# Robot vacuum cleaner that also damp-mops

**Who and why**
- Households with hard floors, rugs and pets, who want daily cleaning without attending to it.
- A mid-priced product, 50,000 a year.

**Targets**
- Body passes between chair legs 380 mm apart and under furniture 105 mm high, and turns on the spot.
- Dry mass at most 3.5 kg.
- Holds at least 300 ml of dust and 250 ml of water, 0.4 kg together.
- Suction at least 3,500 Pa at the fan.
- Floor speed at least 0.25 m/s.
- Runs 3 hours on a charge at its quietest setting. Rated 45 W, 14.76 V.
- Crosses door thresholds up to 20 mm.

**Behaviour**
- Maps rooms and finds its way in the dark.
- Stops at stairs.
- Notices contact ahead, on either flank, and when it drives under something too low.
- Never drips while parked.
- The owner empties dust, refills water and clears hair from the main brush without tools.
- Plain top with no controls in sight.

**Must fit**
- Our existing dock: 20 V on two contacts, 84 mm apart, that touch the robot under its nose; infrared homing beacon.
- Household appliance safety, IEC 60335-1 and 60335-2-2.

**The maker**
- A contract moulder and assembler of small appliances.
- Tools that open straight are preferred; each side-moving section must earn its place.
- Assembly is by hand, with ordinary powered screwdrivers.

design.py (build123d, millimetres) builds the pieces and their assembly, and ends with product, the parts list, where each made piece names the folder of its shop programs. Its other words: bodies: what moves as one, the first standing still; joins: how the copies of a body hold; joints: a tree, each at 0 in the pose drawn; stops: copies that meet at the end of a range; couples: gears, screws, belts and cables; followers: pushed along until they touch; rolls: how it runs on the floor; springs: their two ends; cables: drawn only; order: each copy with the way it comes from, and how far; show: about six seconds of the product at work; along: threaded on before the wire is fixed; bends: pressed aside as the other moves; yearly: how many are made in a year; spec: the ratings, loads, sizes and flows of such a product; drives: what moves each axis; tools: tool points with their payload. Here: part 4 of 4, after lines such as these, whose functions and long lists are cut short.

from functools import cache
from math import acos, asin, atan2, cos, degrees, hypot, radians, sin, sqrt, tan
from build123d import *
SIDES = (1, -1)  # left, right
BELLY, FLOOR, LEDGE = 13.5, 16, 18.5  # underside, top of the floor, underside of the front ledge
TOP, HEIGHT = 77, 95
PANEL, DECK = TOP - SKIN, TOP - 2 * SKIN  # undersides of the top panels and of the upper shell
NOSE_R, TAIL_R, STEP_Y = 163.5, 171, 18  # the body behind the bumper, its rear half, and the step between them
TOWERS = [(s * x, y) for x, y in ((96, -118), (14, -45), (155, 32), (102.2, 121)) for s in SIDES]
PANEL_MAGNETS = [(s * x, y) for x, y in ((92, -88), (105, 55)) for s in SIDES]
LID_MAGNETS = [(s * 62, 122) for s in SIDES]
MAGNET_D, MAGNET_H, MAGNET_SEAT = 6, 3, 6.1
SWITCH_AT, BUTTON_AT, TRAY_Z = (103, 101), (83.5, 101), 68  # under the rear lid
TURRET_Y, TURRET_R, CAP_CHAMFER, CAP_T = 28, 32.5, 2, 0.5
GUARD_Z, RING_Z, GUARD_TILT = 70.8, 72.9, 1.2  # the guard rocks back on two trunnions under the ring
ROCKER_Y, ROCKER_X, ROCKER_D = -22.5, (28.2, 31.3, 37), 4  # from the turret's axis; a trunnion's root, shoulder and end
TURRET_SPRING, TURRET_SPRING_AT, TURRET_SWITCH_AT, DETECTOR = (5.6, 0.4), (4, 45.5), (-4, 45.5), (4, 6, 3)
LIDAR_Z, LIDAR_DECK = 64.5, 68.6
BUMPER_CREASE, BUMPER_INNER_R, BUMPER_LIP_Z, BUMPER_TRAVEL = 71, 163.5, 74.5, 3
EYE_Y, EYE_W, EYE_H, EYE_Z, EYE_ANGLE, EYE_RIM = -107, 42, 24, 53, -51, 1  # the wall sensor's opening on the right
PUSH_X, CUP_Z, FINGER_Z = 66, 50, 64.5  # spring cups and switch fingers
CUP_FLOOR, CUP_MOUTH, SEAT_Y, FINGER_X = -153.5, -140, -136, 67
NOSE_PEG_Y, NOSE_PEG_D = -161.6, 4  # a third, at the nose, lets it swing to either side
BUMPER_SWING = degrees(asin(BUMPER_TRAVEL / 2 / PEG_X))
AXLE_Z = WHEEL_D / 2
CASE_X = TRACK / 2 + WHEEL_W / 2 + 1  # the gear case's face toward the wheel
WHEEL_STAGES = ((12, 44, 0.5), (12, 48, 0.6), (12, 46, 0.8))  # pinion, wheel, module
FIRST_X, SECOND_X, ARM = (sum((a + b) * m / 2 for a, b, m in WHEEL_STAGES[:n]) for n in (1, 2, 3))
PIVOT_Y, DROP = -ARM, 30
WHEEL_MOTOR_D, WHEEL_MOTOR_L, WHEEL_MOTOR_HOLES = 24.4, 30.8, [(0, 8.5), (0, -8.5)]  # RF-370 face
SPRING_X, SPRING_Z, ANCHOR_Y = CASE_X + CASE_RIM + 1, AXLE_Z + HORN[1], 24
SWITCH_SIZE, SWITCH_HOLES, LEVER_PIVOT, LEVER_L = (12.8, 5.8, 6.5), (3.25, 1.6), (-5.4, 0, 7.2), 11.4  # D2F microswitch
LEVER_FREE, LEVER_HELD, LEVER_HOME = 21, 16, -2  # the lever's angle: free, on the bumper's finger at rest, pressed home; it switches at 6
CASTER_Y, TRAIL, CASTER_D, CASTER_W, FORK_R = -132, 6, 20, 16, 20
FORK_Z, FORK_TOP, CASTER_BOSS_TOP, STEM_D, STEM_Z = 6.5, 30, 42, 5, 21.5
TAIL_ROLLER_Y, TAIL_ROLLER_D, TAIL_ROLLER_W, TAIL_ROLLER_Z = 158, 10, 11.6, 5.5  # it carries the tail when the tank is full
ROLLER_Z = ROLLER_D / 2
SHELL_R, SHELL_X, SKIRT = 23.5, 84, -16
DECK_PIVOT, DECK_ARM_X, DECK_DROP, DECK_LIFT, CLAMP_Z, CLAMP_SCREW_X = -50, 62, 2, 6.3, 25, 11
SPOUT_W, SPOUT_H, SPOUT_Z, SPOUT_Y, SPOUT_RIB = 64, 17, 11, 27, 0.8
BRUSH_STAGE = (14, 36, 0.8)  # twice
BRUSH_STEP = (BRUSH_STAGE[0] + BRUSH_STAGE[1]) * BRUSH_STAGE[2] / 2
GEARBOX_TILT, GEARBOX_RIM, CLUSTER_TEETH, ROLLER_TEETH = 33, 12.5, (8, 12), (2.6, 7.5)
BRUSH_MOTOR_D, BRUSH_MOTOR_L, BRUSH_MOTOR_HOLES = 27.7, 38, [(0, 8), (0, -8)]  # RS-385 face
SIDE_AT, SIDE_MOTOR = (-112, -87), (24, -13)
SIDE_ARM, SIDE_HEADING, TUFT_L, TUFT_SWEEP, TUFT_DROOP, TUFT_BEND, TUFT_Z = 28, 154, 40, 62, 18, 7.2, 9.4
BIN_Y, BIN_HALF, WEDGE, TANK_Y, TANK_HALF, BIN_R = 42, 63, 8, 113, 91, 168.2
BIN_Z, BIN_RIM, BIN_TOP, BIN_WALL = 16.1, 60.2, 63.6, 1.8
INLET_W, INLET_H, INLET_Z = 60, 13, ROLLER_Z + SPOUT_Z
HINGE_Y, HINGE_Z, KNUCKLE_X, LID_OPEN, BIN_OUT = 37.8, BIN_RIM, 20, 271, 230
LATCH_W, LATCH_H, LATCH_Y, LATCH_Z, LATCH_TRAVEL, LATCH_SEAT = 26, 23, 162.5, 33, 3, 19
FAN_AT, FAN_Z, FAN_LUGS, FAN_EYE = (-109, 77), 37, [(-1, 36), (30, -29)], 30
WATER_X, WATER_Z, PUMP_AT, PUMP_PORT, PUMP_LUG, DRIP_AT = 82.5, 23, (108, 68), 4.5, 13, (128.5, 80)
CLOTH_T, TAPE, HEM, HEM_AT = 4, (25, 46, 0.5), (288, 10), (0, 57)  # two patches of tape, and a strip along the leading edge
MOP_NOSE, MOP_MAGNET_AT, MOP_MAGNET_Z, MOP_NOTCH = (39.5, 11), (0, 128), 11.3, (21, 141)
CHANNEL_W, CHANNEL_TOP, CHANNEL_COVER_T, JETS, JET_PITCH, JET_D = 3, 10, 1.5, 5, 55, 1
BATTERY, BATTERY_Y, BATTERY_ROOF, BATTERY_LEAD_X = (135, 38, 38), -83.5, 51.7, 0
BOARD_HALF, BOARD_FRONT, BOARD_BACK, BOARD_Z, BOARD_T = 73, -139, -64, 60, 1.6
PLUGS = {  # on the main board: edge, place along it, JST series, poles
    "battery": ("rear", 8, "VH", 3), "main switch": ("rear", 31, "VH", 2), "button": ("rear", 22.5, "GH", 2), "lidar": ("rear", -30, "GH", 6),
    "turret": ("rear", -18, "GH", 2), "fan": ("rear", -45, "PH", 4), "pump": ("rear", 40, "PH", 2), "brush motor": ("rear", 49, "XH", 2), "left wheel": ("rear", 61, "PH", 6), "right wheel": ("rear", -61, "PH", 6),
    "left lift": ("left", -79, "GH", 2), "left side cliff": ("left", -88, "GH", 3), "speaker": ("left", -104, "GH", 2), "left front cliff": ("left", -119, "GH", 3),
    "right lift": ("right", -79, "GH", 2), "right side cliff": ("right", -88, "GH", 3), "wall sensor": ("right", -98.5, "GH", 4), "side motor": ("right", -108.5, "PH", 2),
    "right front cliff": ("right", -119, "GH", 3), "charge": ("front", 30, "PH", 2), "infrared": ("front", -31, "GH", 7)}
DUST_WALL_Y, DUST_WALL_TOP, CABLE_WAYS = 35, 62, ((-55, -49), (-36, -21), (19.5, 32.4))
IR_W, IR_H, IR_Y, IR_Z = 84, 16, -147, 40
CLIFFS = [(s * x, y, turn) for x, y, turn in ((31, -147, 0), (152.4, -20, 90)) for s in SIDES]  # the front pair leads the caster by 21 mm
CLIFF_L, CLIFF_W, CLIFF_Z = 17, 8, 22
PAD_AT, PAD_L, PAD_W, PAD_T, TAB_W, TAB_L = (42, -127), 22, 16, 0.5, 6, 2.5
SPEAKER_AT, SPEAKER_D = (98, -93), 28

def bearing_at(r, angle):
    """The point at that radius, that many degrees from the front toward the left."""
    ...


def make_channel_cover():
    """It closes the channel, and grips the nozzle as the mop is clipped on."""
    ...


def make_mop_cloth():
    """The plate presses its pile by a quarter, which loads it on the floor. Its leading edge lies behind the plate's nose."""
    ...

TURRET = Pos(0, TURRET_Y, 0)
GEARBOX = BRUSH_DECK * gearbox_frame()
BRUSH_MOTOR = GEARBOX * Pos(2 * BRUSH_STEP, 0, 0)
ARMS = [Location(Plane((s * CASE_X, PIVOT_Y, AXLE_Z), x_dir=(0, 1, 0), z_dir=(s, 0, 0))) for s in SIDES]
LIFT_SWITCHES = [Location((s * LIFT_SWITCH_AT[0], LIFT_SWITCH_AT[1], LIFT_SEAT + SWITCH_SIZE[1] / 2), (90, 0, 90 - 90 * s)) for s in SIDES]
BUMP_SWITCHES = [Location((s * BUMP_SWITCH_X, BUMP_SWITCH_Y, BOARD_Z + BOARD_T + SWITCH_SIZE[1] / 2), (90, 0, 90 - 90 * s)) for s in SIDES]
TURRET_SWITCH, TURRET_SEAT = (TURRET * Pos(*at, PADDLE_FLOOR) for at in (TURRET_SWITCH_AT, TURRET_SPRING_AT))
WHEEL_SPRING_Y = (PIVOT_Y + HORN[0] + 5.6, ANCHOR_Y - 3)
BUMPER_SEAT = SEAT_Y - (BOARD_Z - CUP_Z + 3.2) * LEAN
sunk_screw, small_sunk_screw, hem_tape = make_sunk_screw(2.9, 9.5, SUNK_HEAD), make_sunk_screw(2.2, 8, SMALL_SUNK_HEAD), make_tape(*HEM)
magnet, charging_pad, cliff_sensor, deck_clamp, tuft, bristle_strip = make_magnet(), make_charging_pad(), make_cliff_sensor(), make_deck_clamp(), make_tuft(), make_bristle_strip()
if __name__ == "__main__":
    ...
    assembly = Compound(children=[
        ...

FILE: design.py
        Pos(*HEM_AT, CLOTH_T + TAPE[2]) * hem_tape,  # Hook strip-1
        Pos(*HEM_AT, CLOTH_T) * hem_tape,  # Loop strip-1
        Pos(0, 0, CHANNEL_TOP) * make_channel_cover(),  # Channel cover-1
        *[Pos(*MOP_MAGNET_AT, z) * magnet for z in (MOP_MAGNET_Z, MOP_MAGNET_Z - MAGNET_H)],  # Mop magnet
        Location() * make_mop_cloth(),  # Mop cloth-1
    ])


# ================================================================ the product
def made(folder, material, finish, **more):
    return {"folder": folder, "material": material, "finish": finish, **more}


def bought(name, finish, material, grams, **more):
    return {"bought": name, "finish": finish, "material": material, "grams": grams, **more}


def tapped(d, pitch, points, depth):
    return [{"male": False, "d": d, "pitch": pitch, "from": [x, y, 0], "to": [x, y, -depth]} for x, y in points]


def sunk(d, length, pitch, grams):
    thread = {"male": True, "d": d, "pitch": -pitch, "from": [0, 0, -0.47 * d], "to": [0, 0, -length]}
    return bought(f"countersunk tapping screw ISO 7050 ST{d}x{length}", "blackened steel", "steel", grams, threads=[thread])


def copies(name, first, last):
    return [f"{name}-{n}" for n in range(first, last + 1)]


def put(names, way=None, travel=40, **more):
    return {"put": [names] if isinstance(names, str) else names, **({"from": way, "travel": travel} if way else {}), **more}


def hinge(name, on, moves, at, axis, **more):
    return {"name": name, "type": "hinge", "on": on, "moves": moves, "at": list(at), "axis": axis, **more}


def spot(place):
    return [round(v, 2) for v in place.position]


UP, DOWN, LEFT, RIGHT, FRONT, REAR = [0, 0, 1], [0, 0, -1], [1, 0, 0], [-1, 0, 0], [0, -1, 0], [0, 1, 0]
HANDS = (("left", 1, 1), ("right", 2, -1))  # name, number of its copies, side
GREY, DARK, BLACK, WHITE, CLEAR_PC = "#595b60 plastic", "#3a3c41 plastic", "#1b1c1e plastic", "white plastic", "clear"
WHEEL_MOTOR = "DC motor RF-370 14.4 V 4600 rpm with magnetic encoder and knurled shaft"
BRUSH_DC_MOTOR = "DC motor RS-385 14.4 V 8600 rpm 10 W with knurled shaft"
SIDE_UNIT = "DC gear motor 14.4 V 1.5 W 40:1"
FAN_UNIT = "brushless motor with suction fan and driver 14.4 V 25 W 30000 rpm 4000 Pa"
LIDAR_UNIT = "360 degree lidar module 5 V 2 W with belt motor"
MICROSWITCH = "microswitch D2F with hinge lever 30 V 0.1 A"
DETECTOR_SWITCH = "push detector switch 4 x 6 mm, 1.6 mm travel, 5 V 10 mA"
FASTENER, NARROW_FASTENER = "hook and loop fastener 25 mm", "hook and loop fastener 10 mm"
THIN_BEARING = "sealed stainless ball bearing S6701-2RS 12x18x4"

PIECES = {
    "Chassis": made("chassis", "PC-ABS V0", DARK),
    "Battery cover": made("battery_cover", "PC-ABS V0", DARK),
    "Charging pad": made("charging_pad", "brass C260", "nickel", set=True),
    "Main board": made("main_board", "FR4", "green"),
    "Infrared board": made("infrared_board", "FR4", "black"),
    "Upper shell": made("upper_shell", "PC-ABS V0", DARK),
    "Top panel": made("top_panel", "PC-ABS V0", GREY),
    "Rear lid": made("rear_lid", "PC-ABS", GREY),
    "Turret ring": made("turret_ring", "ABS", GREY),
    "Turret guard": made("turret_guard", "PC-ABS", "#4c4e53 plastic"),
    "Turret cap": made("turret_cap", "aluminium 5052-H32", "#94969b anodised aluminium"),
    "Turret spring": made("turret_spring", "stainless steel 304", "stainless steel"),
    "Bumper": made("bumper", "PC-ABS", DARK),
    "Bumper strip": made("bumper_strip", "ABS", "#2e3034 plastic"),
    "Front window": made("front_window", "PC", "#0b0b0c plastic"),
    "Window bezel": made("window_bezel", "PC", "#2e3034 plastic"),
    "Sensor bezel": made("sensor_bezel", "PC", BLACK),
    "Bumper spring": made("bumper_spring", "stainless steel 304", "stainless steel"),
    "Left wheel hood": made("left_wheel_hood", "ABS", BLACK),
    "Right wheel hood": made("right_wheel_hood", "ABS", BLACK),
    "Wheel spring": made("wheel_spring", "spring steel", "steel"),
    "Gear case": made("gear_case", "PA6-GF30", BLACK),
    "Left gear cover": made("left_gear_cover", "PA6-GF30", BLACK),
    "Right gear cover": made("right_gear_cover", "PA6-GF30", BLACK),
    "Wheel pinion": made("wheel_pinion", "brass C360", "brass"),
    "First gear": made("first_gear", "acetal (POM)", WHITE),
    "Second gear": made("second_gear", "PA6", "#e6dfc8 plastic"),
    "Axle gear": made("axle_gear", "acetal (POM)", WHITE),
    "Wheel": made("wheel", "ABS", DARK),
    "Tyre": made("tyre", "TPE", "black rubber"),
    "Caster fork": made("caster_fork", "PA6-GF30", DARK),
    "Caster stem": made("caster_stem", "cold-heading steel C10C", "zinc steel"),
    "Caster roller": made("caster_roller", "acetal (POM)", BLACK),
    "Tail bracket": made("tail_bracket", "ABS", DARK),
    "Tail roller": made("tail_roller", "acetal (POM)", BLACK),
    "Brush shell": made("brush_shell", "ABS", BLACK),
    "Deck clamp": made("deck_clamp", "acetal (POM)", WHITE),
    "Brush gearbox": made("brush_gearbox", "PA6-GF30", BLACK),
    "Brush gearbox cover": made("brush_gearbox_cover", "PA6-GF30", BLACK),
    "Brush pinion": made("brush_pinion", "brass C360", "brass"),
    "Brush cluster gear": made("brush_cluster_gear", "PA6", "#e6dfc8 plastic"),
    "Roller gear": made("roller_gear", "acetal (POM)", WHITE),
    "Roller core": made("roller_core", "ABS", DARK),
    "Roller blades": made("roller_blades", "rubber EPDM", "#c8532a rubber"),
    "Roller cap": made("roller_cap", "acetal (POM)", WHITE),
    "Felt ring": made("felt_ring", "felt", "grey felt"),
    "Drive felt": made("drive_felt", "felt", "grey felt"),
    "Brush guard": made("brush_guard", "ABS", GREY),
    "Scraper": made("scraper", "rubber EPDM", "black rubber"),
    "Bellows": made("bellows", "silicone", "grey rubber"),
    "Side brush": made("side_brush", "TPU", BLACK),
    "Fan duct": made("fan_duct", "ABS", BLACK),
    "Duct gasket": made("duct_gasket", "foam", "black foam"),
    "Fan seal": made("fan_seal", "foam", "black foam"),
    "Exhaust duct": made("exhaust_duct", "rubber EPDM", "black rubber"),
    "Exhaust foam": made("exhaust_foam", "foam", "black foam"),
    "Bin": made("bin", "PC", CLEAR_PC),
    "Bin lid": made("bin_lid", "PC", CLEAR_PC),
    "Lid gasket": made("lid_gasket", "foam", "grey foam"),
    "Bin flap": made("bin_flap", "rubber EPDM", "grey rubber", flexible=True),
    "Tank lid": made("tank_lid", "PC", CLEAR_PC),
    "Fill plug": made("fill_plug", "silicone", "#3b7fc4 rubber"),
    "Bin fascia": made("bin_fascia", "PC", DARK),
    "Bin latch": made("bin_latch", "acetal (POM)", GREY),
    "Latch spring": made("latch_spring", "stainless steel 304", "stainless steel"),
    "Mop plate": made("mop_plate", "ABS", DARK),
    "Channel cover": made("channel_cover", "rubber EPDM", "black rubber"),
    "Mop cloth": made("mop_cloth", "fabric", "#8a8f96 fabric"),
    "Battery": bought("lithium-ion battery pack 4S2P 14.76 V 4930 mAh with protection board and thermistor", "#2f62b5 plastic", "PVC", 390),
    "Cliff sensor": bought("infrared cliff sensor 3.3 V", BLACK, "PC", 2.5),
    "Wall sensor": bought("infrared wall distance sensor 3.3 V", "#0b0b0c plastic", "PC", 7),
    "Speaker": bought("speaker 28 mm 8 ohm 1 W", "blackened steel", "steel", 8),
    "Main switch": {"bought": "SWITCH rocker"},
    "Start button": bought("snap-in push button 10 mm 30 V 0.1 A", WHITE, "PA6", 2),
    "Bumper switch": bought(MICROSWITCH, BLACK, "PBT-GF30", 0.6),
    "Bumper switch lever": bought(MICROSWITCH, "stainless steel", "stainless spring steel 301", 0.1),
    "Lift switch": bought(MICROSWITCH, BLACK, "PBT-GF30", 0.6),
    "Lift switch lever": bought(MICROSWITCH, "stainless steel", "stainless spring steel 301", 0.1),
    "Turret switch": bought(DETECTOR_SWITCH, BLACK, "PBT-GF30", 0.15),
    "Turret switch plunger": bought(DETECTOR_SWITCH, WHITE, "acetal (POM)", 0.01),
    "Lidar base": bought(LIDAR_UNIT, BLACK, "PC", 110),
    "Lidar head": bought(LIDAR_UNIT, "#0b0b0c plastic", "PC", 50),
    "Wheel motor": bought(WHEEL_MOTOR, "zinc steel", "steel", 56, threads=tapped(3, 0.5, WHEEL_MOTOR_HOLES, 4)),
    "Wheel motor rotor": bought(WHEEL_MOTOR, "steel", "steel", 4),
    "Brush motor": bought(BRUSH_DC_MOTOR, "zinc steel", "steel", 78, threads=tapped(2.5, 0.45, BRUSH_MOTOR_HOLES, 4)),
    "Brush motor rotor": bought(BRUSH_DC_MOTOR, "steel", "steel", 2),
    "Side gearmotor": bought(SIDE_UNIT, BLACK, "PA6-GF30", 58),
    "Side gearmotor output": bought(SIDE_UNIT, WHITE, "acetal (POM)", 3),
    "Fan housing": bought(FAN_UNIT, WHITE, "PBT-GF30", 120),
    "Fan impeller": bought(FAN_UNIT, BLACK, "PA6-GF30", 35),
    "Pump": bought("diaphragm water pump 5 V 2 W with anti-siphon outlet, opening at 3 kPa", WHITE, "acetal (POM)", 28),
    "Filter": bought("pleated E10 filter cassette with mesh", WHITE, "ABS", 10),
    "Filter seal": bought("self-adhesive foam tape 6 x 4", "grey foam", "foam", 0.2),
    "Bristle strip": bought("nylon bristle strip", BLACK, "PA6", 3, flexible=True),
    "Tuft": bought("nylon bristle tuft", "#45464a plastic", "PA6", 0.3, flexible=True),
    "Tank valve": bought("self-closing silicone valve grommet 7 mm", "#3b7fc4 rubber", "silicone", 0.2),
    "Water spigot": bought("bulkhead hose barb 2.8 mm", WHITE, "ABS", 0.2),
    "Drip elbow": bought("elbow hose barb 2.8 mm", WHITE, "ABS", 0.4),
    "Suction tube": bought("silicone tube 2.8 x 4.4", "clear", "silicone", 1),
    "Drip tube": bought("silicone tube 2.8 x 4.4", "clear", "silicone", 0.5),
    "Hook tape": bought(FASTENER, BLACK, "fabric", 0.4), "Loop tape": bought(FASTENER, "white fabric", "fabric", 0.3),
    "Hook strip": bought(NARROW_FASTENER, BLACK, "fabric", 1), "Loop strip": bought(NARROW_FASTENER, "white fabric", "fabric", 0.8),
    **{name: {"bought": "MAGNET 6x3"} for name in ("Magnet", "Catch magnet", "Mop magnet")},
    "Axle bearing outer": {"bought": "BEARING 6800"}, "Axle bearing inner": {"bought": "BEARING 6800"},
    "Stub bearing outer": {"bought": "BEARING 685"}, "Stub bearing inner": {"bought": "BEARING 685"},
    "Idle bearing outer": {"bought": "BEARING 697"}, "Idle bearing inner": {"bought": "BEARING 697"},
    "Drive bearing outer": bought(THIN_BEARING, "stainless steel", "stainless steel 420", 2), "Drive bearing inner": bought(THIN_BEARING, "stainless steel", "stainless steel 420", 1.1),
    "First pin": {"bought": "ISO2338 2x14"}, "Second pin": {"bought": "ISO2338 3x16"}, "Cluster pin": {"bought": "ISO2338 3x14"},
    "Caster axle": bought("knurled stainless steel pin 3x30", "stainless steel", "stainless steel 304", 1.7),  # these pins are drawn without their knurls
    "Tail axle": bought("knurled stainless steel pin 3x18", "stainless steel", "stainless steel 304", 1),
    "Hinge pin": bought("knurled stainless steel pin 2x50", "stainless steel", "stainless steel 304", 1.2),
    "Caster clip": {"bought": "DIN6799 4"},
    **{f"{use} screw": sunk(2.2, 8, 0.8, 0.2) for use in ("Strip", "Turret", "Tail")}, "Cover screw": sunk(2.9, 9.5, 1.1, 0.4),
    "Wheel motor screw": {"bought": "ISO7045 M3x5"}, "Brush motor screw": {"bought": "ISO7045 M2.5x5"},  # with a locking patch that isn't drawn
    **{f"{use} screw": {"bought": "TAPPING 2.9x9.5"} for use in ("Shell", "Lidar", "Hood", "Wheel", "Clamp", "Gearbox lug", "Fan")},
    **{f"{use} screw": {"bought": "TAPPING 2.2x9.5"} for use in ("Case", "Gearbox")},
    **{f"{use} screw": {"bought": "TAPPING 2.2x6.5"} for use in ("Board", "Gearmotor", "Side brush", "Pump")},
}

BODIES = {
    "frame": ["Chassis-1"],
    "bumper": ["Bumper-1", "Bumper strip-1", "Front window-1", "Window bezel-1", "Sensor bezel-1", *copies("Strip screw", 1, 6)],
    "caster": ["Caster fork-1", "Caster stem-1", "Caster clip-1", "Caster axle-1"],
    "caster roller": ["Caster roller-1"],
    "tail roller": ["Tail roller-1"],
    "turret": ["Turret guard-1", "Turret cap-1"],
    "turret switch": ["Turret switch plunger-1"],
    "brush deck": ["Brush shell-1", "Brush gearbox-1", "Brush gearbox cover-1", *copies("Gearbox screw", 1, 3), *copies("Gearbox lug screw", 1, 2), "Brush motor-1", *copies("Brush motor screw", 1, 2),
                   "Cluster pin-1", "Drive bearing outer-1", "Idle bearing inner-1", "Roller cap-1", "Felt ring-1", "Brush guard-1", "Scraper-1"],
    "roller": ["Roller core-1", "Roller blades-1", *copies("Bristle strip", 1, 2), "Idle bearing outer-1", "Drive felt-1", "Roller gear-1", "Drive bearing inner-1"],
    "brush cluster": ["Brush cluster gear-1"],
    "brush rotor": ["Brush motor rotor-1", "Brush pinion-1"],
    "side brush": ["Side gearmotor output-1", "Side brush-1", "Side brush screw-1", *copies("Tuft", 1, 3)],
    "lidar head": ["Lidar head-1"],
    "impeller": ["Fan impeller-1"],
    "bin": ["Bin-1", "Hinge pin-1", "Filter-1", "Filter seal-1", "Tank lid-1", "Fill plug-1", "Tank valve-1", "Bin fascia-1", "Latch spring-1", *copies("Catch magnet", 1, 2)],
    "bin lid": ["Bin lid-1", "Lid gasket-1", *copies("Catch magnet", 3, 4)],
    "bin flap": ["Bin flap-1"],
    "bin latch": ["Bin latch-1"],
    "rear lid": ["Rear lid-1", *copies("Magnet", 11, 12)],
}

JOINS = [
    *[[pad_, "Chassis-1", "stake"] for pad_ in copies("Charging pad", 1, 2)],
    *[[part, "Chassis-1", "glue"] for part in (*copies("Cliff sensor", 1, 4), "Speaker-1")],  # hot melt
    *[[part, "Chassis-1", "glue"] for part in ("Fan duct-1", "Water spigot-1", "Drip elbow-1")],  # sealant
    ["Bellows-1", "Chassis-1", "press"],  # its neck sits in the wall between two flanges, as a grommet does
    ["Infrared board-1", "Chassis-1", "press"],  # this board and the lift switches are only a push fit: ribs of the upper shell keep them in
    ["Mop plate-1", "Chassis-1", "snap"], ["Mop magnet-1", "Tail bracket-1", "glue"], ["Mop magnet-2", "Mop plate-1", "glue"], ["Mop magnet-2", "Mop magnet-1", "magnet"],
    ["Tail axle-1", "Tail bracket-1", "press"],
    *[[switch, "Main board-1", "solder"] for switch in copies("Bumper switch", 1, 2)],  # by right-angle terminals that are drawn straight
    *[[part, "Upper shell-1", "snap"] for part in ("Main switch-1", "Start button-1")],
    *[[part, "Upper shell-1", "glue"] for part in (*copies("Magnet", 1, 6), "Turret switch-1")],
    *[[f"Magnet-{n + 6}", "Top panel-1" if n <= len(PANEL_MAGNETS) else "Rear lid-1", "glue"] for n in range(1, 7)],
    *[[f"Magnet-{n + 6}", f"Magnet-{n}", "magnet"] for n in range(1, 5)],
    ["Turret cap-1", "Turret guard-1", "glue"],
    *[[part, "Bumper-1", "glue"] for part in ("Front window-1", "Window bezel-1", "Sensor bezel-1")],
    ["Caster fork-1", "Caster stem-1", "overmould"], ["Caster axle-1", "Caster fork-1", "press"],
    ["Brush pinion-1", "Brush motor rotor-1", "press"],
    # The moulded seats grip their bearings only lightly: shoulders on both sides keep each one in
    ["Drive bearing outer-1", "Brush gearbox-1", "press"], ["Drive bearing inner-1", "Roller gear-1", "press"],
    ["Idle bearing outer-1", "Roller core-1", "glue"], ["Idle bearing inner-1", "Roller cap-1", "press"],  # the cap pulls off, to clear hair; its pocket keeps it on
    ["Roller blades-1", "Roller core-1", "glue"], ["Drive felt-1", "Roller core-1", "glue"], *[[strip, "Roller blades-1", "glue"] for strip in copies("Bristle strip", 1, 2)],
    ["Brush guard-1", "Brush shell-1", "snap"], ["Scraper-1", "Brush guard-1", "glue"],
    *[[tuft_, "Side brush-1", "press"] for tuft_ in copies("Tuft", 1, 3)],  # each is anchored by a staple that isn't drawn
    ["Duct gasket-1", "Fan duct-1", "glue"], ["Fan seal-1", "Fan duct-1", "glue"], ["Exhaust duct-1", "Fan housing-1", "press"], ["Exhaust foam-1", "Exhaust duct-1", "glue"],
    ["Tank lid-1", "Bin-1", "weld"], ["Bin fascia-1", "Bin-1", "weld"], ["Hinge pin-1", "Bin-1", "press"], ["Tank valve-1", "Bin-1", "press"],
    ["Fill plug-1", "Tank lid-1", "press"], ["Lid gasket-1", "Bin lid-1", "glue"], ["Bin flap-1", "Bin-1", "glue"], ["Filter seal-1", "Filter-1", "glue"],
    *[[f"Catch magnet-{n}", "Tank lid-1" if n <= 2 else "Bin lid-1", "glue"] for n in range(1, 5)],
    ["Suction tube-1", "Water spigot-1", "press"], ["Suction tube-1", "Pump-1", "press"], ["Drip tube-1", "Pump-1", "press"], ["Drip tube-1", "Drip elbow-1", "press"],
    *[[part, "Mop plate-1", "glue"] for part in (*copies("Hook tape", 1, 2), "Hook strip-1", "Channel cover-1")],
    *[["Mop cloth-1", tape, "sew"] for tape in (*copies("Loop tape", 1, 2), "Loop strip-1")],
]

JOINTS = [
    # A blow from ahead slides the bumper back. One on a flank swings it about the nose, off the other side's stop, and works the struck side's switch alone.
    {"name": "bumper", "type": "turn-slide", "on": "frame", "moves": "bumper", "at": [0, NOSE_PEG_Y, LEDGE + 1], "axis": REAR, "about": UP,
     "range": {"slide": [0, BUMPER_TRAVEL], "turn": [-BUMPER_SWING, BUMPER_SWING]}, "after": {"bumper.slide": BUMPER_TRAVEL / 2}},
    hinge("turret", "frame", "turret", (0, TURRET_Y + ROCKER_Y, GUARD_Z), RIGHT, range=[0, GUARD_TILT]),
    {"name": "turret switch", "type": "slide", "on": "frame", "moves": "turret switch", "at": spot(TURRET_SWITCH * Pos(0, 0, 2.5)), "axis": DOWN, "range": [0, 1.6]},
    hinge("tail roller", "frame", "tail roller", (0, TAIL_ROLLER_Y, TAIL_ROLLER_Z), LEFT),
    hinge("caster", "frame", "caster", (0, CASTER_Y, FORK_TOP + 6), UP),
    hinge("caster roller", "caster", "caster roller", (0, CASTER_Y + TRAIL, CASTER_D / 2), LEFT),
    hinge("brush deck", "frame", "brush deck", (0, DECK_PIVOT, ROLLER_Z), LEFT, range=[-DECK_DROP, DECK_LIFT], holds_by="load", lifted=True),  # its weight keeps it on the floor
    hinge("roller", "brush deck", "roller", (0, 0, ROLLER_Z), LEFT),
    hinge("brush cluster", "brush deck", "brush cluster", spot(GEARBOX * Pos(BRUSH_STEP, 0, 7)), LEFT),
    hinge("brush rotor", "brush deck", "brush rotor", spot(BRUSH_MOTOR), LEFT),
    hinge("side brush", "frame", "side brush", (*SIDE_AT, 20), UP),
    hinge("lidar", "frame", "lidar head", (0, TURRET_Y, 70), UP),
    hinge("fan", "frame", "impeller", (*FAN_AT, FAN_Z + 18), DOWN),
    {"name": "bin", "type": "slide", "on": "frame", "moves": "bin", "at": [0, 100, 40], "axis": REAR, "range": [0, BIN_OUT], "comes_out": True, "after": {"bin latch": LATCH_TRAVEL}},
    {"name": "rear lid", "type": "slide", "on": "frame", "moves": "rear lid", "at": [0, LID_MAGNETS[0][1], PANEL], "axis": UP, "range": [0, 60], "loose": True},  # its magnets keep it on
    {"name": "bin latch", "type": "slide", "on": "bin", "moves": "bin latch", "at": [0, LATCH_Y, LATCH_Z + 8], "axis": DOWN, "range": [0, LATCH_TRAVEL]},
    hinge("bin lid", "bin", "bin lid", (0, HINGE_Y, HINGE_Z), LEFT, range=[0, LID_OPEN], holds_by="hand", lifted=True,
          after={"bin latch": LATCH_TRAVEL, "bin": BIN_OUT}),  # two pairs of magnets hold it shut; a hand holds it open
    hinge("bin flap", "bin", "bin flap", (0, BIN_Y + BIN_WALL + 0.5, INLET_Z + INLET_H / 2 + 7), LEFT, range=[0, 60], holds_by="load", flexes="Bin flap-1"),
]
STOPS = [
    {"joint": "bumper.slide", "at": 0, "between": ["Bumper strip-1", "Chassis-1"]},
    *[{"joint": "bumper.slide", "at": BUMPER_TRAVEL, "between": ["Bumper-1", body]} for body in ("Chassis-1", "Upper shell-1")],
    {"joint": "turret", "at": 0, "between": ["Turret guard-1", "Turret ring-1"]}, {"joint": "turret", "at": GUARD_TILT, "between": ["Turret guard-1", "Upper shell-1"]},
    {"joint": "brush deck", "at": -DECK_DROP, "between": ["Brush shell-1", "Chassis-1"]}, {"joint": "brush deck", "at": DECK_LIFT, "between": ["Brush guard-1", "Chassis-1"]},
    {"joint": "bin", "at": 0, "between": ["Bin-1", "Chassis-1"]},
    {"joint": "bin latch", "at": 0, "between": ["Bin latch-1", "Bin fascia-1"]}, {"joint": "bin latch", "at": LATCH_TRAVEL, "between": ["Bin latch-1", "Bin fascia-1"]},
    {"joint": "bin lid", "at": LID_OPEN, "between": ["Bin lid-1", "Bin-1"]},
]
BRUSH_RATIO = -BRUSH_STAGE[1] / BRUSH_STAGE[0]
COUPLES = [
    {"follows": "brush cluster", "drive": "roller", "ratio": BRUSH_RATIO, "between": ["Brush cluster gear-1", "Roller gear-1"]},
    {"follows": "brush rotor", "drive": "brush cluster", "ratio": BRUSH_RATIO, "between": ["Brush pinion-1", "Brush cluster gear-1"]},
]
SPRINGS = [{"copy": "Latch spring-1", "from": ["bin", [0, LATCH_Y, LATCH_SEAT]], "to": ["bin latch", [0, LATCH_Y, LATCH_Z]]},
           {"copy": "Turret spring-1", "from": ["frame", spot(TURRET_SEAT)], "to": ["turret", spot(TURRET * Pos(*TURRET_SPRING_AT, GUARD_Z))]}]
DRIVES = [
    {"joint": "roller", "by": ["Brush motor-1", "Brush motor rotor-1"], "rated": 0.05, "peak": 0.23, "speed": 7800},
    {"joint": "side brush", "by": ["Side gearmotor-1", "Side gearmotor output-1"], "rated": 0.04, "peak": 0.15, "speed": 1080},
    {"joint": "lidar", "by": ["Lidar base-1", "Lidar head-1"], "rated": 0.005, "peak": 0.012, "speed": 2160},
    {"joint": "fan", "by": ["Fan housing-1", "Fan impeller-1"], "rated": 0.006, "peak": 0.013, "speed": 180000},
]
FOLLOWERS = [{"joint": "turret switch", "between": ["Turret switch plunger-1", "Turret guard-1"], "toward": -1}]
WHEEL_MODULES = []

for hand, n, s in HANDS:
    out, back, cover, hood = [s, 0, 0], [-s, 0, 0], f"{hand.title()} gear cover-1", f"{hand.title()} wheel hood-1"
    case_screws, motor_screws = copies("Case screw", 3 * n - 2, 3 * n), copies("Wheel motor screw", 2 * n - 1, 2 * n)
    its = lambda *names: [f"{name}-{n}" for name in names]
    BODIES |= {
        f"{hand} arm": [*its("Gear case", "Wheel motor", "First pin", "Second pin", "Axle bearing outer", "Stub bearing outer"), cover, *case_screws, *motor_screws],
        f"{hand} wheel": its("Wheel", "Tyre", "Wheel screw", "Axle gear", "Axle bearing inner", "Stub bearing inner"),
        f"{hand} second gear": its("Second gear"), f"{hand} first gear": its("First gear"), f"{hand} rotor": its("Wheel motor rotor", "Wheel pinion")}
    JOINS += [[*its(a, b), "press"] for a, b in (("Axle bearing outer", "Gear case"), ("Axle bearing inner", "Axle gear"), ("Stub bearing inner", "Axle gear"), ("Wheel pinion", "Wheel motor rotor"))]
    JOINS += [[f"Stub bearing outer-{n}", cover, "press"], [f"Lift switch-{n}", hood, "press"], [*its("Tyre", "Wheel"), "overmould"]]
    train = (("wheel", "Axle gear", ARM), ("second gear", "Second gear", SECOND_X), ("first gear", "First gear", FIRST_X), ("rotor", "Wheel pinion", 0))
    JOINTS += [hinge(f"{hand} arm", "frame", f"{hand} arm", (s * (CASE_X + 7), PIVOT_Y, AXLE_Z), RIGHT, range=[0, DROP], lifted=True)]
    JOINTS += [hinge(f"{hand} {name}", f"{hand} arm", f"{hand} {name}", (s * (CASE_X + 5), PIVOT_Y + x, AXLE_Z), LEFT) for name, _, x in train]
    COUPLES += [{"follows": f"{hand} {fast[0]}", "drive": f"{hand} {slow[0]}", "ratio": -big / small, "between": its(fast[1], slow[1])}
                for slow, fast, (small, big, _) in zip(train, train[1:], WHEEL_STAGES[::-1])]
    for switch, place, angle, presser in (("Bumper", BUMP_SWITCHES[n - 1], LEVER_HELD, "Bumper-1"), ("Lift", LIFT_SWITCHES[n - 1], LEVER_FREE, cover)):
        name, axis = f"{hand} {switch.lower()} switch", spot(Rot(*place.orientation) * Pos(0, 1, 0))
        BODIES[name] = its(f"{switch} switch lever")
        JOINTS += [hinge(name, "frame", name, spot(place * Pos(LEVER_PIVOT)), axis, range=[angle - LEVER_FREE, angle - LEVER_HOME])]
        FOLLOWERS += [{"joint": name, "between": [*BODIES[name], presser], "toward": -1}]
    STOPS += [{"joint": f"{hand} arm", "at": 0, "between": [cover, hood]}, {"joint": f"{hand} arm", "at": DROP, "between": [cover, "Chassis-1"]}]
    SPRINGS += [{"copy": f"Wheel spring-{n}", "from": [f"{hand} arm", [s * SPRING_X, WHEEL_SPRING_Y[0], SPRING_Z]], "to": ["frame", [s * SPRING_X, WHEEL_SPRING_Y[1], SPRING_Z]]},
                {"copy": f"Bumper spring-{n}", "from": ["bumper", [s * PUSH_X, CUP_FLOOR, CUP_Z]], "to": ["frame", [s * PUSH_X, BUMPER_SEAT, CUP_Z]]}]
    DRIVES += [{"joint": f"{hand} wheel", "by": its("Wheel motor", "Wheel motor rotor"), "rated": 0.2, "peak": 0.8, "speed": 490}]
    WHEEL_MODULES += [
        {"group": f"{hand} wheel", "steps": [put(its("Wheel")), put(its("Tyre"), in_place="poured")]},
        {"group": f"{hand} arm", "steps": [
            put(its("Gear case")), put(its("Axle bearing outer", "Axle bearing inner"), out), put(its("First pin", "Second pin"), out),
            put(its("Wheel motor", "Wheel motor rotor"), back), put(motor_screws, out), put(its("Wheel pinion"), out),
            put(its("First gear"), out), put(its("Axle gear"), out), put(its("Second gear"), out), put(its("Stub bearing outer", "Stub bearing inner"), out),
            put(cover, out), put(case_screws, out), put(f"@{hand} wheel", back, 50), put(its("Wheel screw"), back)]},
        put(f"@{hand} arm", UP, 80), put(hood, UP, 60), put(copies("Hood screw", 3 * n - 2, 3 * n), UP),
        put(its("Lift switch", "Lift switch lever"), UP), put(its("Wheel spring"), UP)]

# The tyres and the caster's fork aren't poured or pushed on, but moulded over their inserts
ORDER = [
    put("Chassis-1"),
    {"group": "caster", "steps": [put("Caster stem-1"), put("Caster fork-1", DOWN), put("Caster roller-1", DOWN), put("Caster axle-1", LEFT)]},
    put("@caster", DOWN, 50), put("Caster clip-1", RIGHT, 10),
    {"group": "tail", "steps": [put("Tail bracket-1"), put(["Tail roller-1", "Mop magnet-1"], DOWN), put("Tail axle-1", LEFT, 25)]},
    put("@tail", DOWN), put(copies("Tail screw", 1, 2), UP, 60),
    put(copies("Charging pad", 1, 2), DOWN), put([*copies("Cliff sensor", 1, 4), "Speaker-1"], UP, 60),
    put("Water spigot-1", path=[[0, -10, 0], [0, 0, 60]]), put("Drip elbow-1", UP, 60), put("Pump-1", UP, 60), put(copies("Pump screw", 1, 2), UP, 60),
    put(["Suction tube-1", "Drip tube-1"], path=[[0, -7, 0], [0, 0, 60]]),
    *WHEEL_MODULES,
    put(["Side gearmotor-1", "Side gearmotor output-1"], UP, 70), put(copies("Gearmotor screw", 1, 3), UP, 60),
    {"group": "brush gearbox", "steps": [
        put("Brush gearbox-1"), put(["Drive bearing outer-1", "Drive bearing inner-1"], LEFT), put("Cluster pin-1", LEFT), put(["Brush motor-1", "Brush motor rotor-1"], RIGHT),
        put(copies("Brush motor screw", 1, 2), LEFT), put("Brush pinion-1", LEFT), put("Roller gear-1", LEFT), put("Brush cluster gear-1", LEFT),
        put("Brush gearbox cover-1", LEFT), put(copies("Gearbox screw", 1, 3), LEFT)]},
    {"group": "brush deck", "steps": [put("Brush shell-1"), put("@brush gearbox", LEFT, 60), put(copies("Gearbox lug screw", 1, 2), LEFT)]},
    put("@brush deck", UP, 80), put(copies("Deck clamp", 1, 2), UP, 60), put(copies("Clamp screw", 1, 4), UP, 60),
    put("Bellows-1", in_place="threaded"),  # folded, and pushed through its hole from the bin's bay
    {"group": "fan duct", "steps": [put("Fan duct-1"), put("Duct gasket-1", LEFT)]},
    put("@fan duct", UP, 60), put("Fan seal-1", UP),
    {"group": "fan", "steps": [put(["Fan housing-1", "Fan impeller-1"]), put("Exhaust duct-1", RIGHT), put("Exhaust foam-1", RIGHT)]},
    put("@fan", UP, 50), put(copies("Fan screw", 1, 2), UP),
    put(["Infrared board-1", "Wall sensor-1"], UP),
    {"group": "main board", "steps": [put("Main board-1"), *[put([f"Bumper switch-{n}", f"Bumper switch lever-{n}"], UP) for n in (1, 2)]]},
    put("@main board", UP), put(copies("Board screw", 1, 4), UP),
    {"group": "fascia", "steps": [put("Bin fascia-1"), put("Bin latch-1", FRONT), put("Latch spring-1", FRONT)]},
    {"group": "bin lid", "steps": [put("Bin lid-1"), put(["Lid gasket-1", *copies("Catch magnet", 3, 4)], DOWN)]},
    {"group": "filter", "steps": [put("Filter-1"), put("Filter seal-1", DOWN, 50)]},
    {"group": "bin", "steps": [
        put("Bin-1"), put("Tank valve-1", FRONT), put("Tank lid-1", UP), put(["Fill plug-1", *copies("Catch magnet", 1, 2)], UP), put("@fascia", REAR), put("Bin flap-1", path=[[0, 5, 0], [0, 0, 50]]),
        put("@filter", UP, 50), put("@bin lid", UP), put("Hinge pin-1", LEFT, 100)]},
    put("@bin", REAR, 140),
    {"group": "upper shell", "steps": [
        put("Upper shell-1"), put([*copies("Magnet", 1, 6), "Main switch-1", "Start button-1"], UP), put(["Turret switch-1", "Turret switch plunger-1", "Turret spring-1"], UP),
        put("Turret guard-1", UP), put(["Turret ring-1", "Turret cap-1"], UP), put(copies("Turret screw", 1, 3), UP), put(["Lidar base-1", "Lidar head-1"], DOWN), put(copies("Lidar screw", 1, 4), DOWN)]},
    put("@upper shell", UP), put(copies("Shell screw", 1, len(TOWERS)), DOWN, 70),
    {"group": "bumper", "steps": [put("Bumper-1"), put("Front window-1", FRONT), put("Window bezel-1", FRONT), put("Sensor bezel-1", RIGHT), put(copies("Bumper spring", 1, 2), REAR)]},
    put("@bumper", FRONT, 200), put("Bumper strip-1", DOWN), put(copies("Strip screw", 1, 6), DOWN),
    put("Battery-1", DOWN, 60), put("Battery cover-1", DOWN), put(copies("Cover screw", 1, 4), DOWN),
    {"group": "roller", "steps": [
        put("Roller core-1"), put("Roller blades-1", LEFT, 180), put("Bristle strip-1", spot(Rot(GEARBOX_TILT + 90, 0, 0) * Pos(0, 0, 1))),
        put("Bristle strip-2", spot(Rot(GEARBOX_TILT - 90, 0, 0) * Pos(0, 0, 1))), put(["Idle bearing outer-1", "Idle bearing inner-1"], RIGHT), put("Felt ring-1", RIGHT), put("Roller cap-1", RIGHT),
        put("Drive felt-1", LEFT)]},
    put("@roller", turn={"at": [SHELL_X - 0.4, 0, ROLLER_Z - 14], "axis": FRONT, "angle": 8}, path=[[-7, 0, -1], [0, 0, -60]]),
    {"group": "brush guard", "steps": [put("Brush guard-1"), put("Scraper-1", DOWN)]},
    put("@brush guard", DOWN),
    {"group": "side brush", "steps": [put("Side brush-1"), *[put(f"Tuft-{k + 1}", spot(Rot(0, 0, SIDE_HEADING + 120 * k + TUFT_SWEEP) * Rot(0, TUFT_DROOP, 0) * Pos(1, 0, 0))) for k in range(3)]]},
    put("@side brush", DOWN), put("Side brush screw-1", DOWN),
    {"group": "mop", "steps": [
        put("Mop plate-1"), put(["Channel cover-1", "Mop magnet-2"], UP), *[put([f"Hook tape-{n}", f"Loop tape-{n}"], DOWN) for n in (1, 2)],
        put(["Hook strip-1", "Loop strip-1"], DOWN), put("Mop cloth-1", DOWN)]},
    put("@mop", DOWN),
    {"group": "top panel", "steps": [put("Top panel-1"), put(copies("Magnet", 7, 10), DOWN)]},
    {"group": "rear lid", "steps": [put("Rear lid-1"), put(copies("Magnet", 11, 12), DOWN)]},
    put("@top panel", UP), put("@rear lid", UP),
]

def socket(name):
    """The mouth of a socket on the main board, and the way into it."""
    edge, along, series, _ = PLUGS[name]
    z = BOARD_Z + BOARD_T + {"VH": 4.2, "XH": 3.1, "PH": 2.5, "GH": 2.1}[series]
    return {"rear": ((along, BOARD_BACK, z), FRONT), "front": ((along, BOARD_FRONT, z), REAR), "left": ((BOARD_HALF, along, z), RIGHT), "right": ((-BOARD_HALF, along, z), LEFT)}[edge]


def lead(plug, d, colour, start, way, *via, on="frame", aside=(0, 0, 0)):
    """A lead from a terminal, through some points, to its socket; aside: where it lies in its pair."""
    mouth, into = socket(plug)
    points = [Vector(start), *(Vector(p) + Vector(aside) for p in (*via, mouth))]
    ways = [Vector(way), *((b - a).normalized() / (b - a).length ** 0.5 + (c - b).normalized() / (c - b).length ** 0.5 for a, b, c in zip(points, points[1:], points[2:])), Vector(into)]
    return {"d": d, "finish": f"{colour} plastic", "through": [["frame" if k else on, [round(v, 1) for v in p], [round(v, 2) for v in w.normalized()]] for k, (p, w) in enumerate(zip(points, ways))]}


def pair(plug, d, starts, way, *via, on="frame"):
    """A red and a black wire side by side."""
    across = Vector(socket(plug)[1]).cross(Vector(UP)) * (d / 2 + 0.1)
    return [lead(plug, d, colour, start, way, *via, on=on, aside=across * s) for colour, start, s in zip(("red", "black"), starts, SIDES)]


# Rails: VBAT, 14.76 V (12 to 16.8) 4 A, from the pack through the 6.3 A fuse and the main switch, which cuts every drive; an 18 V suppressor clamps it when the wheels are pushed;
#   5 V 2 A from a step-down converter on VBAT, which the button or the dock wakes and the controller holds on, so that a stranded robot switches itself off; 3.3 V 0.6 A from a regulator on 5 V.
# Charging: 20 V from the dock's two pads, through a MAX1873 that holds 16.8 V and limits the current, into the pack ahead of the main switch. A bleeder keeps the pads dead off the dock.
#   It needs no controller: alone it gives 0.3 A, which wakes a flat pack; the controller raises that to 1 A, or stops it by the pack's thermistor.
# Wheel motors, 0.2 A: a DRV8871 bridge each on VBAT, which limits them to 0.7 A and so spares the gears; their encoders: timer inputs on 3.3 V; six-core leads "left wheel" and "right wheel".
# Brush motor, 0.7 A: a DRV8871 bridge on VBAT, which limits it to 2.7 A, with a shunt that senses jams and carpet; pair "brush motor", on the one XH plug (3 A), which fits no other socket.
# Side brush, 0.1 A, on VBAT, and pump, 0.4 A, on 5 V: a low-side MOSFET and a flywheel diode each, and a shunt that senses a stalled side brush; pairs "side motor" and "pump".
# Fan, 1.7 A: its own driver on VBAT, with a speed line and a pulse line; lead "fan". Lidar, 0.4 A: 5 V, a serial port and a MOSFET for its motor; lead "lidar".
#   Pull-downs on the fan's speed line and on the brush bridge's input keep both at rest while the controller is in reset.
# Four cliff sensors, the wall sensor and the infrared board: 3.3 V and analogue inputs; a lead each. Speaker: a bridge amplifier on 5 V; pair "speaker".
# Lift switches: inputs that close near the end of a wheel's drop, and stop all drives once it has hung there for a second; pairs "left lift" and "right lift".
# Bumper switches: on the board. Turret switch and start button: inputs; pairs "turret" and "button".
CABLES = [
    lead("battery", 3, "black", (BATTERY_LEAD_X, BATTERY_Y + BATTERY[1] / 2, 42.5), REAR, (BATTERY_LEAD_X + 4, -52, 54.2)),
    lead("lidar", 3, "black", (-16, TURRET_Y - 27, LIDAR_Z - 2.5), FRONT, (-19, -14, 58.5), (-25, -DUST_WALL_Y, 56), (-30, -51, 62.5)),
    lead("fan", 3, "black", (FAN_AT[0], FAN_AT[1] - 13.3, 63), FRONT, (-96, 38, 63), (-62, -12, 59), (-52, -DUST_WALL_Y, 59), (-46, -52, 63)),
    lead("wall sensor", 2.2, "white", (*bearing_at(NOSE_R - 11, EYE_ANGLE), 63), (*bearing_at(-1, EYE_ANGLE), 0), (-100, -92, 65.5)),
    lead("infrared", 1.8, "white", (PLUGS["infrared"][1], IR_Y - BOARD_T - 2.1, IR_Z + IR_H), UP),
    *[lead("brush motor", 1.2, colour, spot(BRUSH_MOTOR * Pos(0, -s * 10, -BRUSH_MOTOR_L - 4)), RIGHT, via, (45.4, -53, 62.5), on="brush deck", aside=(-0.7 * s, 0, 0))
      for colour, s, via in (("red", 1, (38, -38, 57)), ("black", -1, (36, -42.5, 54.5)))],
    *pair("side motor", 1.2, [(SIDE_AT[0] + SIDE_MOTOR[0], SIDE_AT[1] + SIDE_MOTOR[1] + s * 8, 57) for s in SIDES], UP, (-81, -106.5, 64)),
    *pair("pump", 1.2, [(PUMP_AT[0] - s * 5, PUMP_AT[1] + 41.6, WATER_Z + 4) for s in SIDES], UP, (109, 108, 36.5), (112, 92, 41.5), (110, 76, 45), (104, 62, 50), (72, 22, 55), (38, 4, 55), (30.5, -DUST_WALL_Y, 56), (38, -52, 62.5)),
    *pair("main switch", 1.7, [(SWITCH_AT[0] - s * 3.5, SWITCH_AT[1], TRAY_Z - 17.1) for s in SIDES], DOWN, (102, 91.5, 42.5), (92, 60, 53), (70, 25, 58), (33, 5, 58.5), (26.5, -DUST_WALL_Y, 58.5), (30.5, -52, 63.5)),
    *pair("button", 1, [(BUTTON_AT[0] - s * 2.5, BUTTON_AT[1], TRAY_Z - 16) for s in SIDES], DOWN, (83, 93, 45), (78, 56, 52), (64, 28, 55), (28, 6, 55), (22, -DUST_WALL_Y, 56), (22.5, -52, 62.5)),
    *pair("turret", 1, [spot(TURRET_SWITCH * Pos(-DETECTOR[0] / 2 - 1.5, s * 1.2, 1)) for s in SIDES], RIGHT, (-18, 73, 66.8), (-38, 60, 67.5), (-51, 36, 67), (-47, 8, 63), (-35, -22, 60), (-31, -DUST_WALL_Y, 61), (-21, -52, 66.5)),
    *pair("speaker", 1, [(SPEAKER_AT[0] - 10.5, SPEAKER_AT[1] + s * 3, FLOOR + 3.8) for s in SIDES[::-1]], UP, (86, -100, 42), (83, -104, 58)),
]
for hand, n, s in HANDS:
    cliff, side_cliff = CLIFFS[n - 1], CLIFFS[n + 1]
    CABLES += [
        lead(f"{hand} wheel", 3, "black", spot(ARMS[n - 1] * Pos(9, 0, -WHEEL_MOTOR_L - 7)), (-s, 0, 0), (s * 72, -45, 41), (s * 62.5, -48, 55), on=f"{hand} arm"),
        *pair(f"{hand} lift", 1, [spot(LIFT_SWITCHES[n - 1] * Pos(x, 0, -2.5)) for x in (-5.1, 0)[::s]], (-s * 0.7, 0.7, 0), (s * 117, -35.5, 62), (s * 107, -52, 62.5), (s * 92, -74, 64)),
        lead(f"{hand} side cliff", 1.8, "white", (*side_cliff[:2], CLIFF_Z + 13), UP, (s * 152, -21, 60), (s * 145, -25, 69), (s * 134, -32, 69.6), (s * 118, -46, 67), (s * 104, -70, 66), (s * 92, -85, 64)),
        lead(f"{hand} front cliff", 1.8, "white", (cliff[0], cliff[1] + 2.2, CLIFF_Z + 11), REAR, (s * 40, -138, 33), (s * 58, -125, 39), (s * 76, -120, 46), (s * 81, -119, 55.5)),
        lead("charge", 1.2, ("red", "black")[n - 1], (s * PAD_AT[0], PAD_AT[1] - PAD_W / 2 + 1, FLOOR + PAD_T), UP,
             *([(35, -133, 40)], [(-30, -126, 40), (10, -122, 48)])[n - 1], (30, -137, 49), (30, -144.8, 58), aside=(s, 0, 0))]

product = {
    "name": "Lidar vacuum and mop robot, 345 mm",
    "yearly": 50000,
    "pieces": PIECES,
    "bodies": BODIES,
    "joins": JOINS,
    "joints": JOINTS,
    "stops": STOPS,
    "couples": COUPLES,
    "springs": SPRINGS,
    "followers": FOLLOWERS,
    "bends": [["Bellows-1", "Brush shell-1"], ["Bellows-1", "Bin-1"]],
    "drives": DRIVES,
    "cables": CABLES,
    "tools": [{"on": "Bin-1", "at": [0, TANK_Y, 40], "payload_kg": 0.4}],  # water and dust
    "rolls": {"along": FRONT, "wheels": [["left wheel", "Tyre-1"], ["right wheel", "Tyre-2"], ["caster roller", "Caster roller-1"]]},
    "order": ORDER,
    "show": [
        {"move": {"lidar": 720, "fan": 1440}, "seconds": 1},
        {"move": {"roll": 300, "lidar": 2880, "fan": 7200, "roller": 2880, "side brush": 1080}, "seconds": 2.5, "steady": True},
        {"move": {"bumper.slide": BUMPER_TRAVEL, "turret": GUARD_TILT, "brush deck": DECK_LIFT, "lidar": 3240, "side brush": 1260, "roller": 3240}, "seconds": 0.5},
        {"move": {"bumper.slide": BUMPER_TRAVEL / 2, "bumper.turn": BUMPER_SWING, "turret": 0, "lidar": 3600, "side brush": 1440, "roller": 3600}, "seconds": 0.5},
        {"move": {"roll": 0, "bumper.slide": 0, "bumper.turn": 0, "brush deck": 0, "lidar": 5040, "fan": 11520, "roller": 5400, "side brush": 2160}, "seconds": 2},
    ],
    "spec": {"size": [345, 345, HEIGHT], "grams": 3090, "volts": 14.76, "watts": 45, "run_hours": 3,
             "flows": [{"of": "air", "in": [0, SPOUT_Y, INLET_Z], "out": [0, TANK_Y - 20, INLET_Z], "open": {"bin flap": 60}, "bore": 8},
                       {"of": "water", "in": [0, TANK_Y + 25, WATER_Z], "out": [*DRIP_AT, BELLY], "bore": 1.5}]},
}
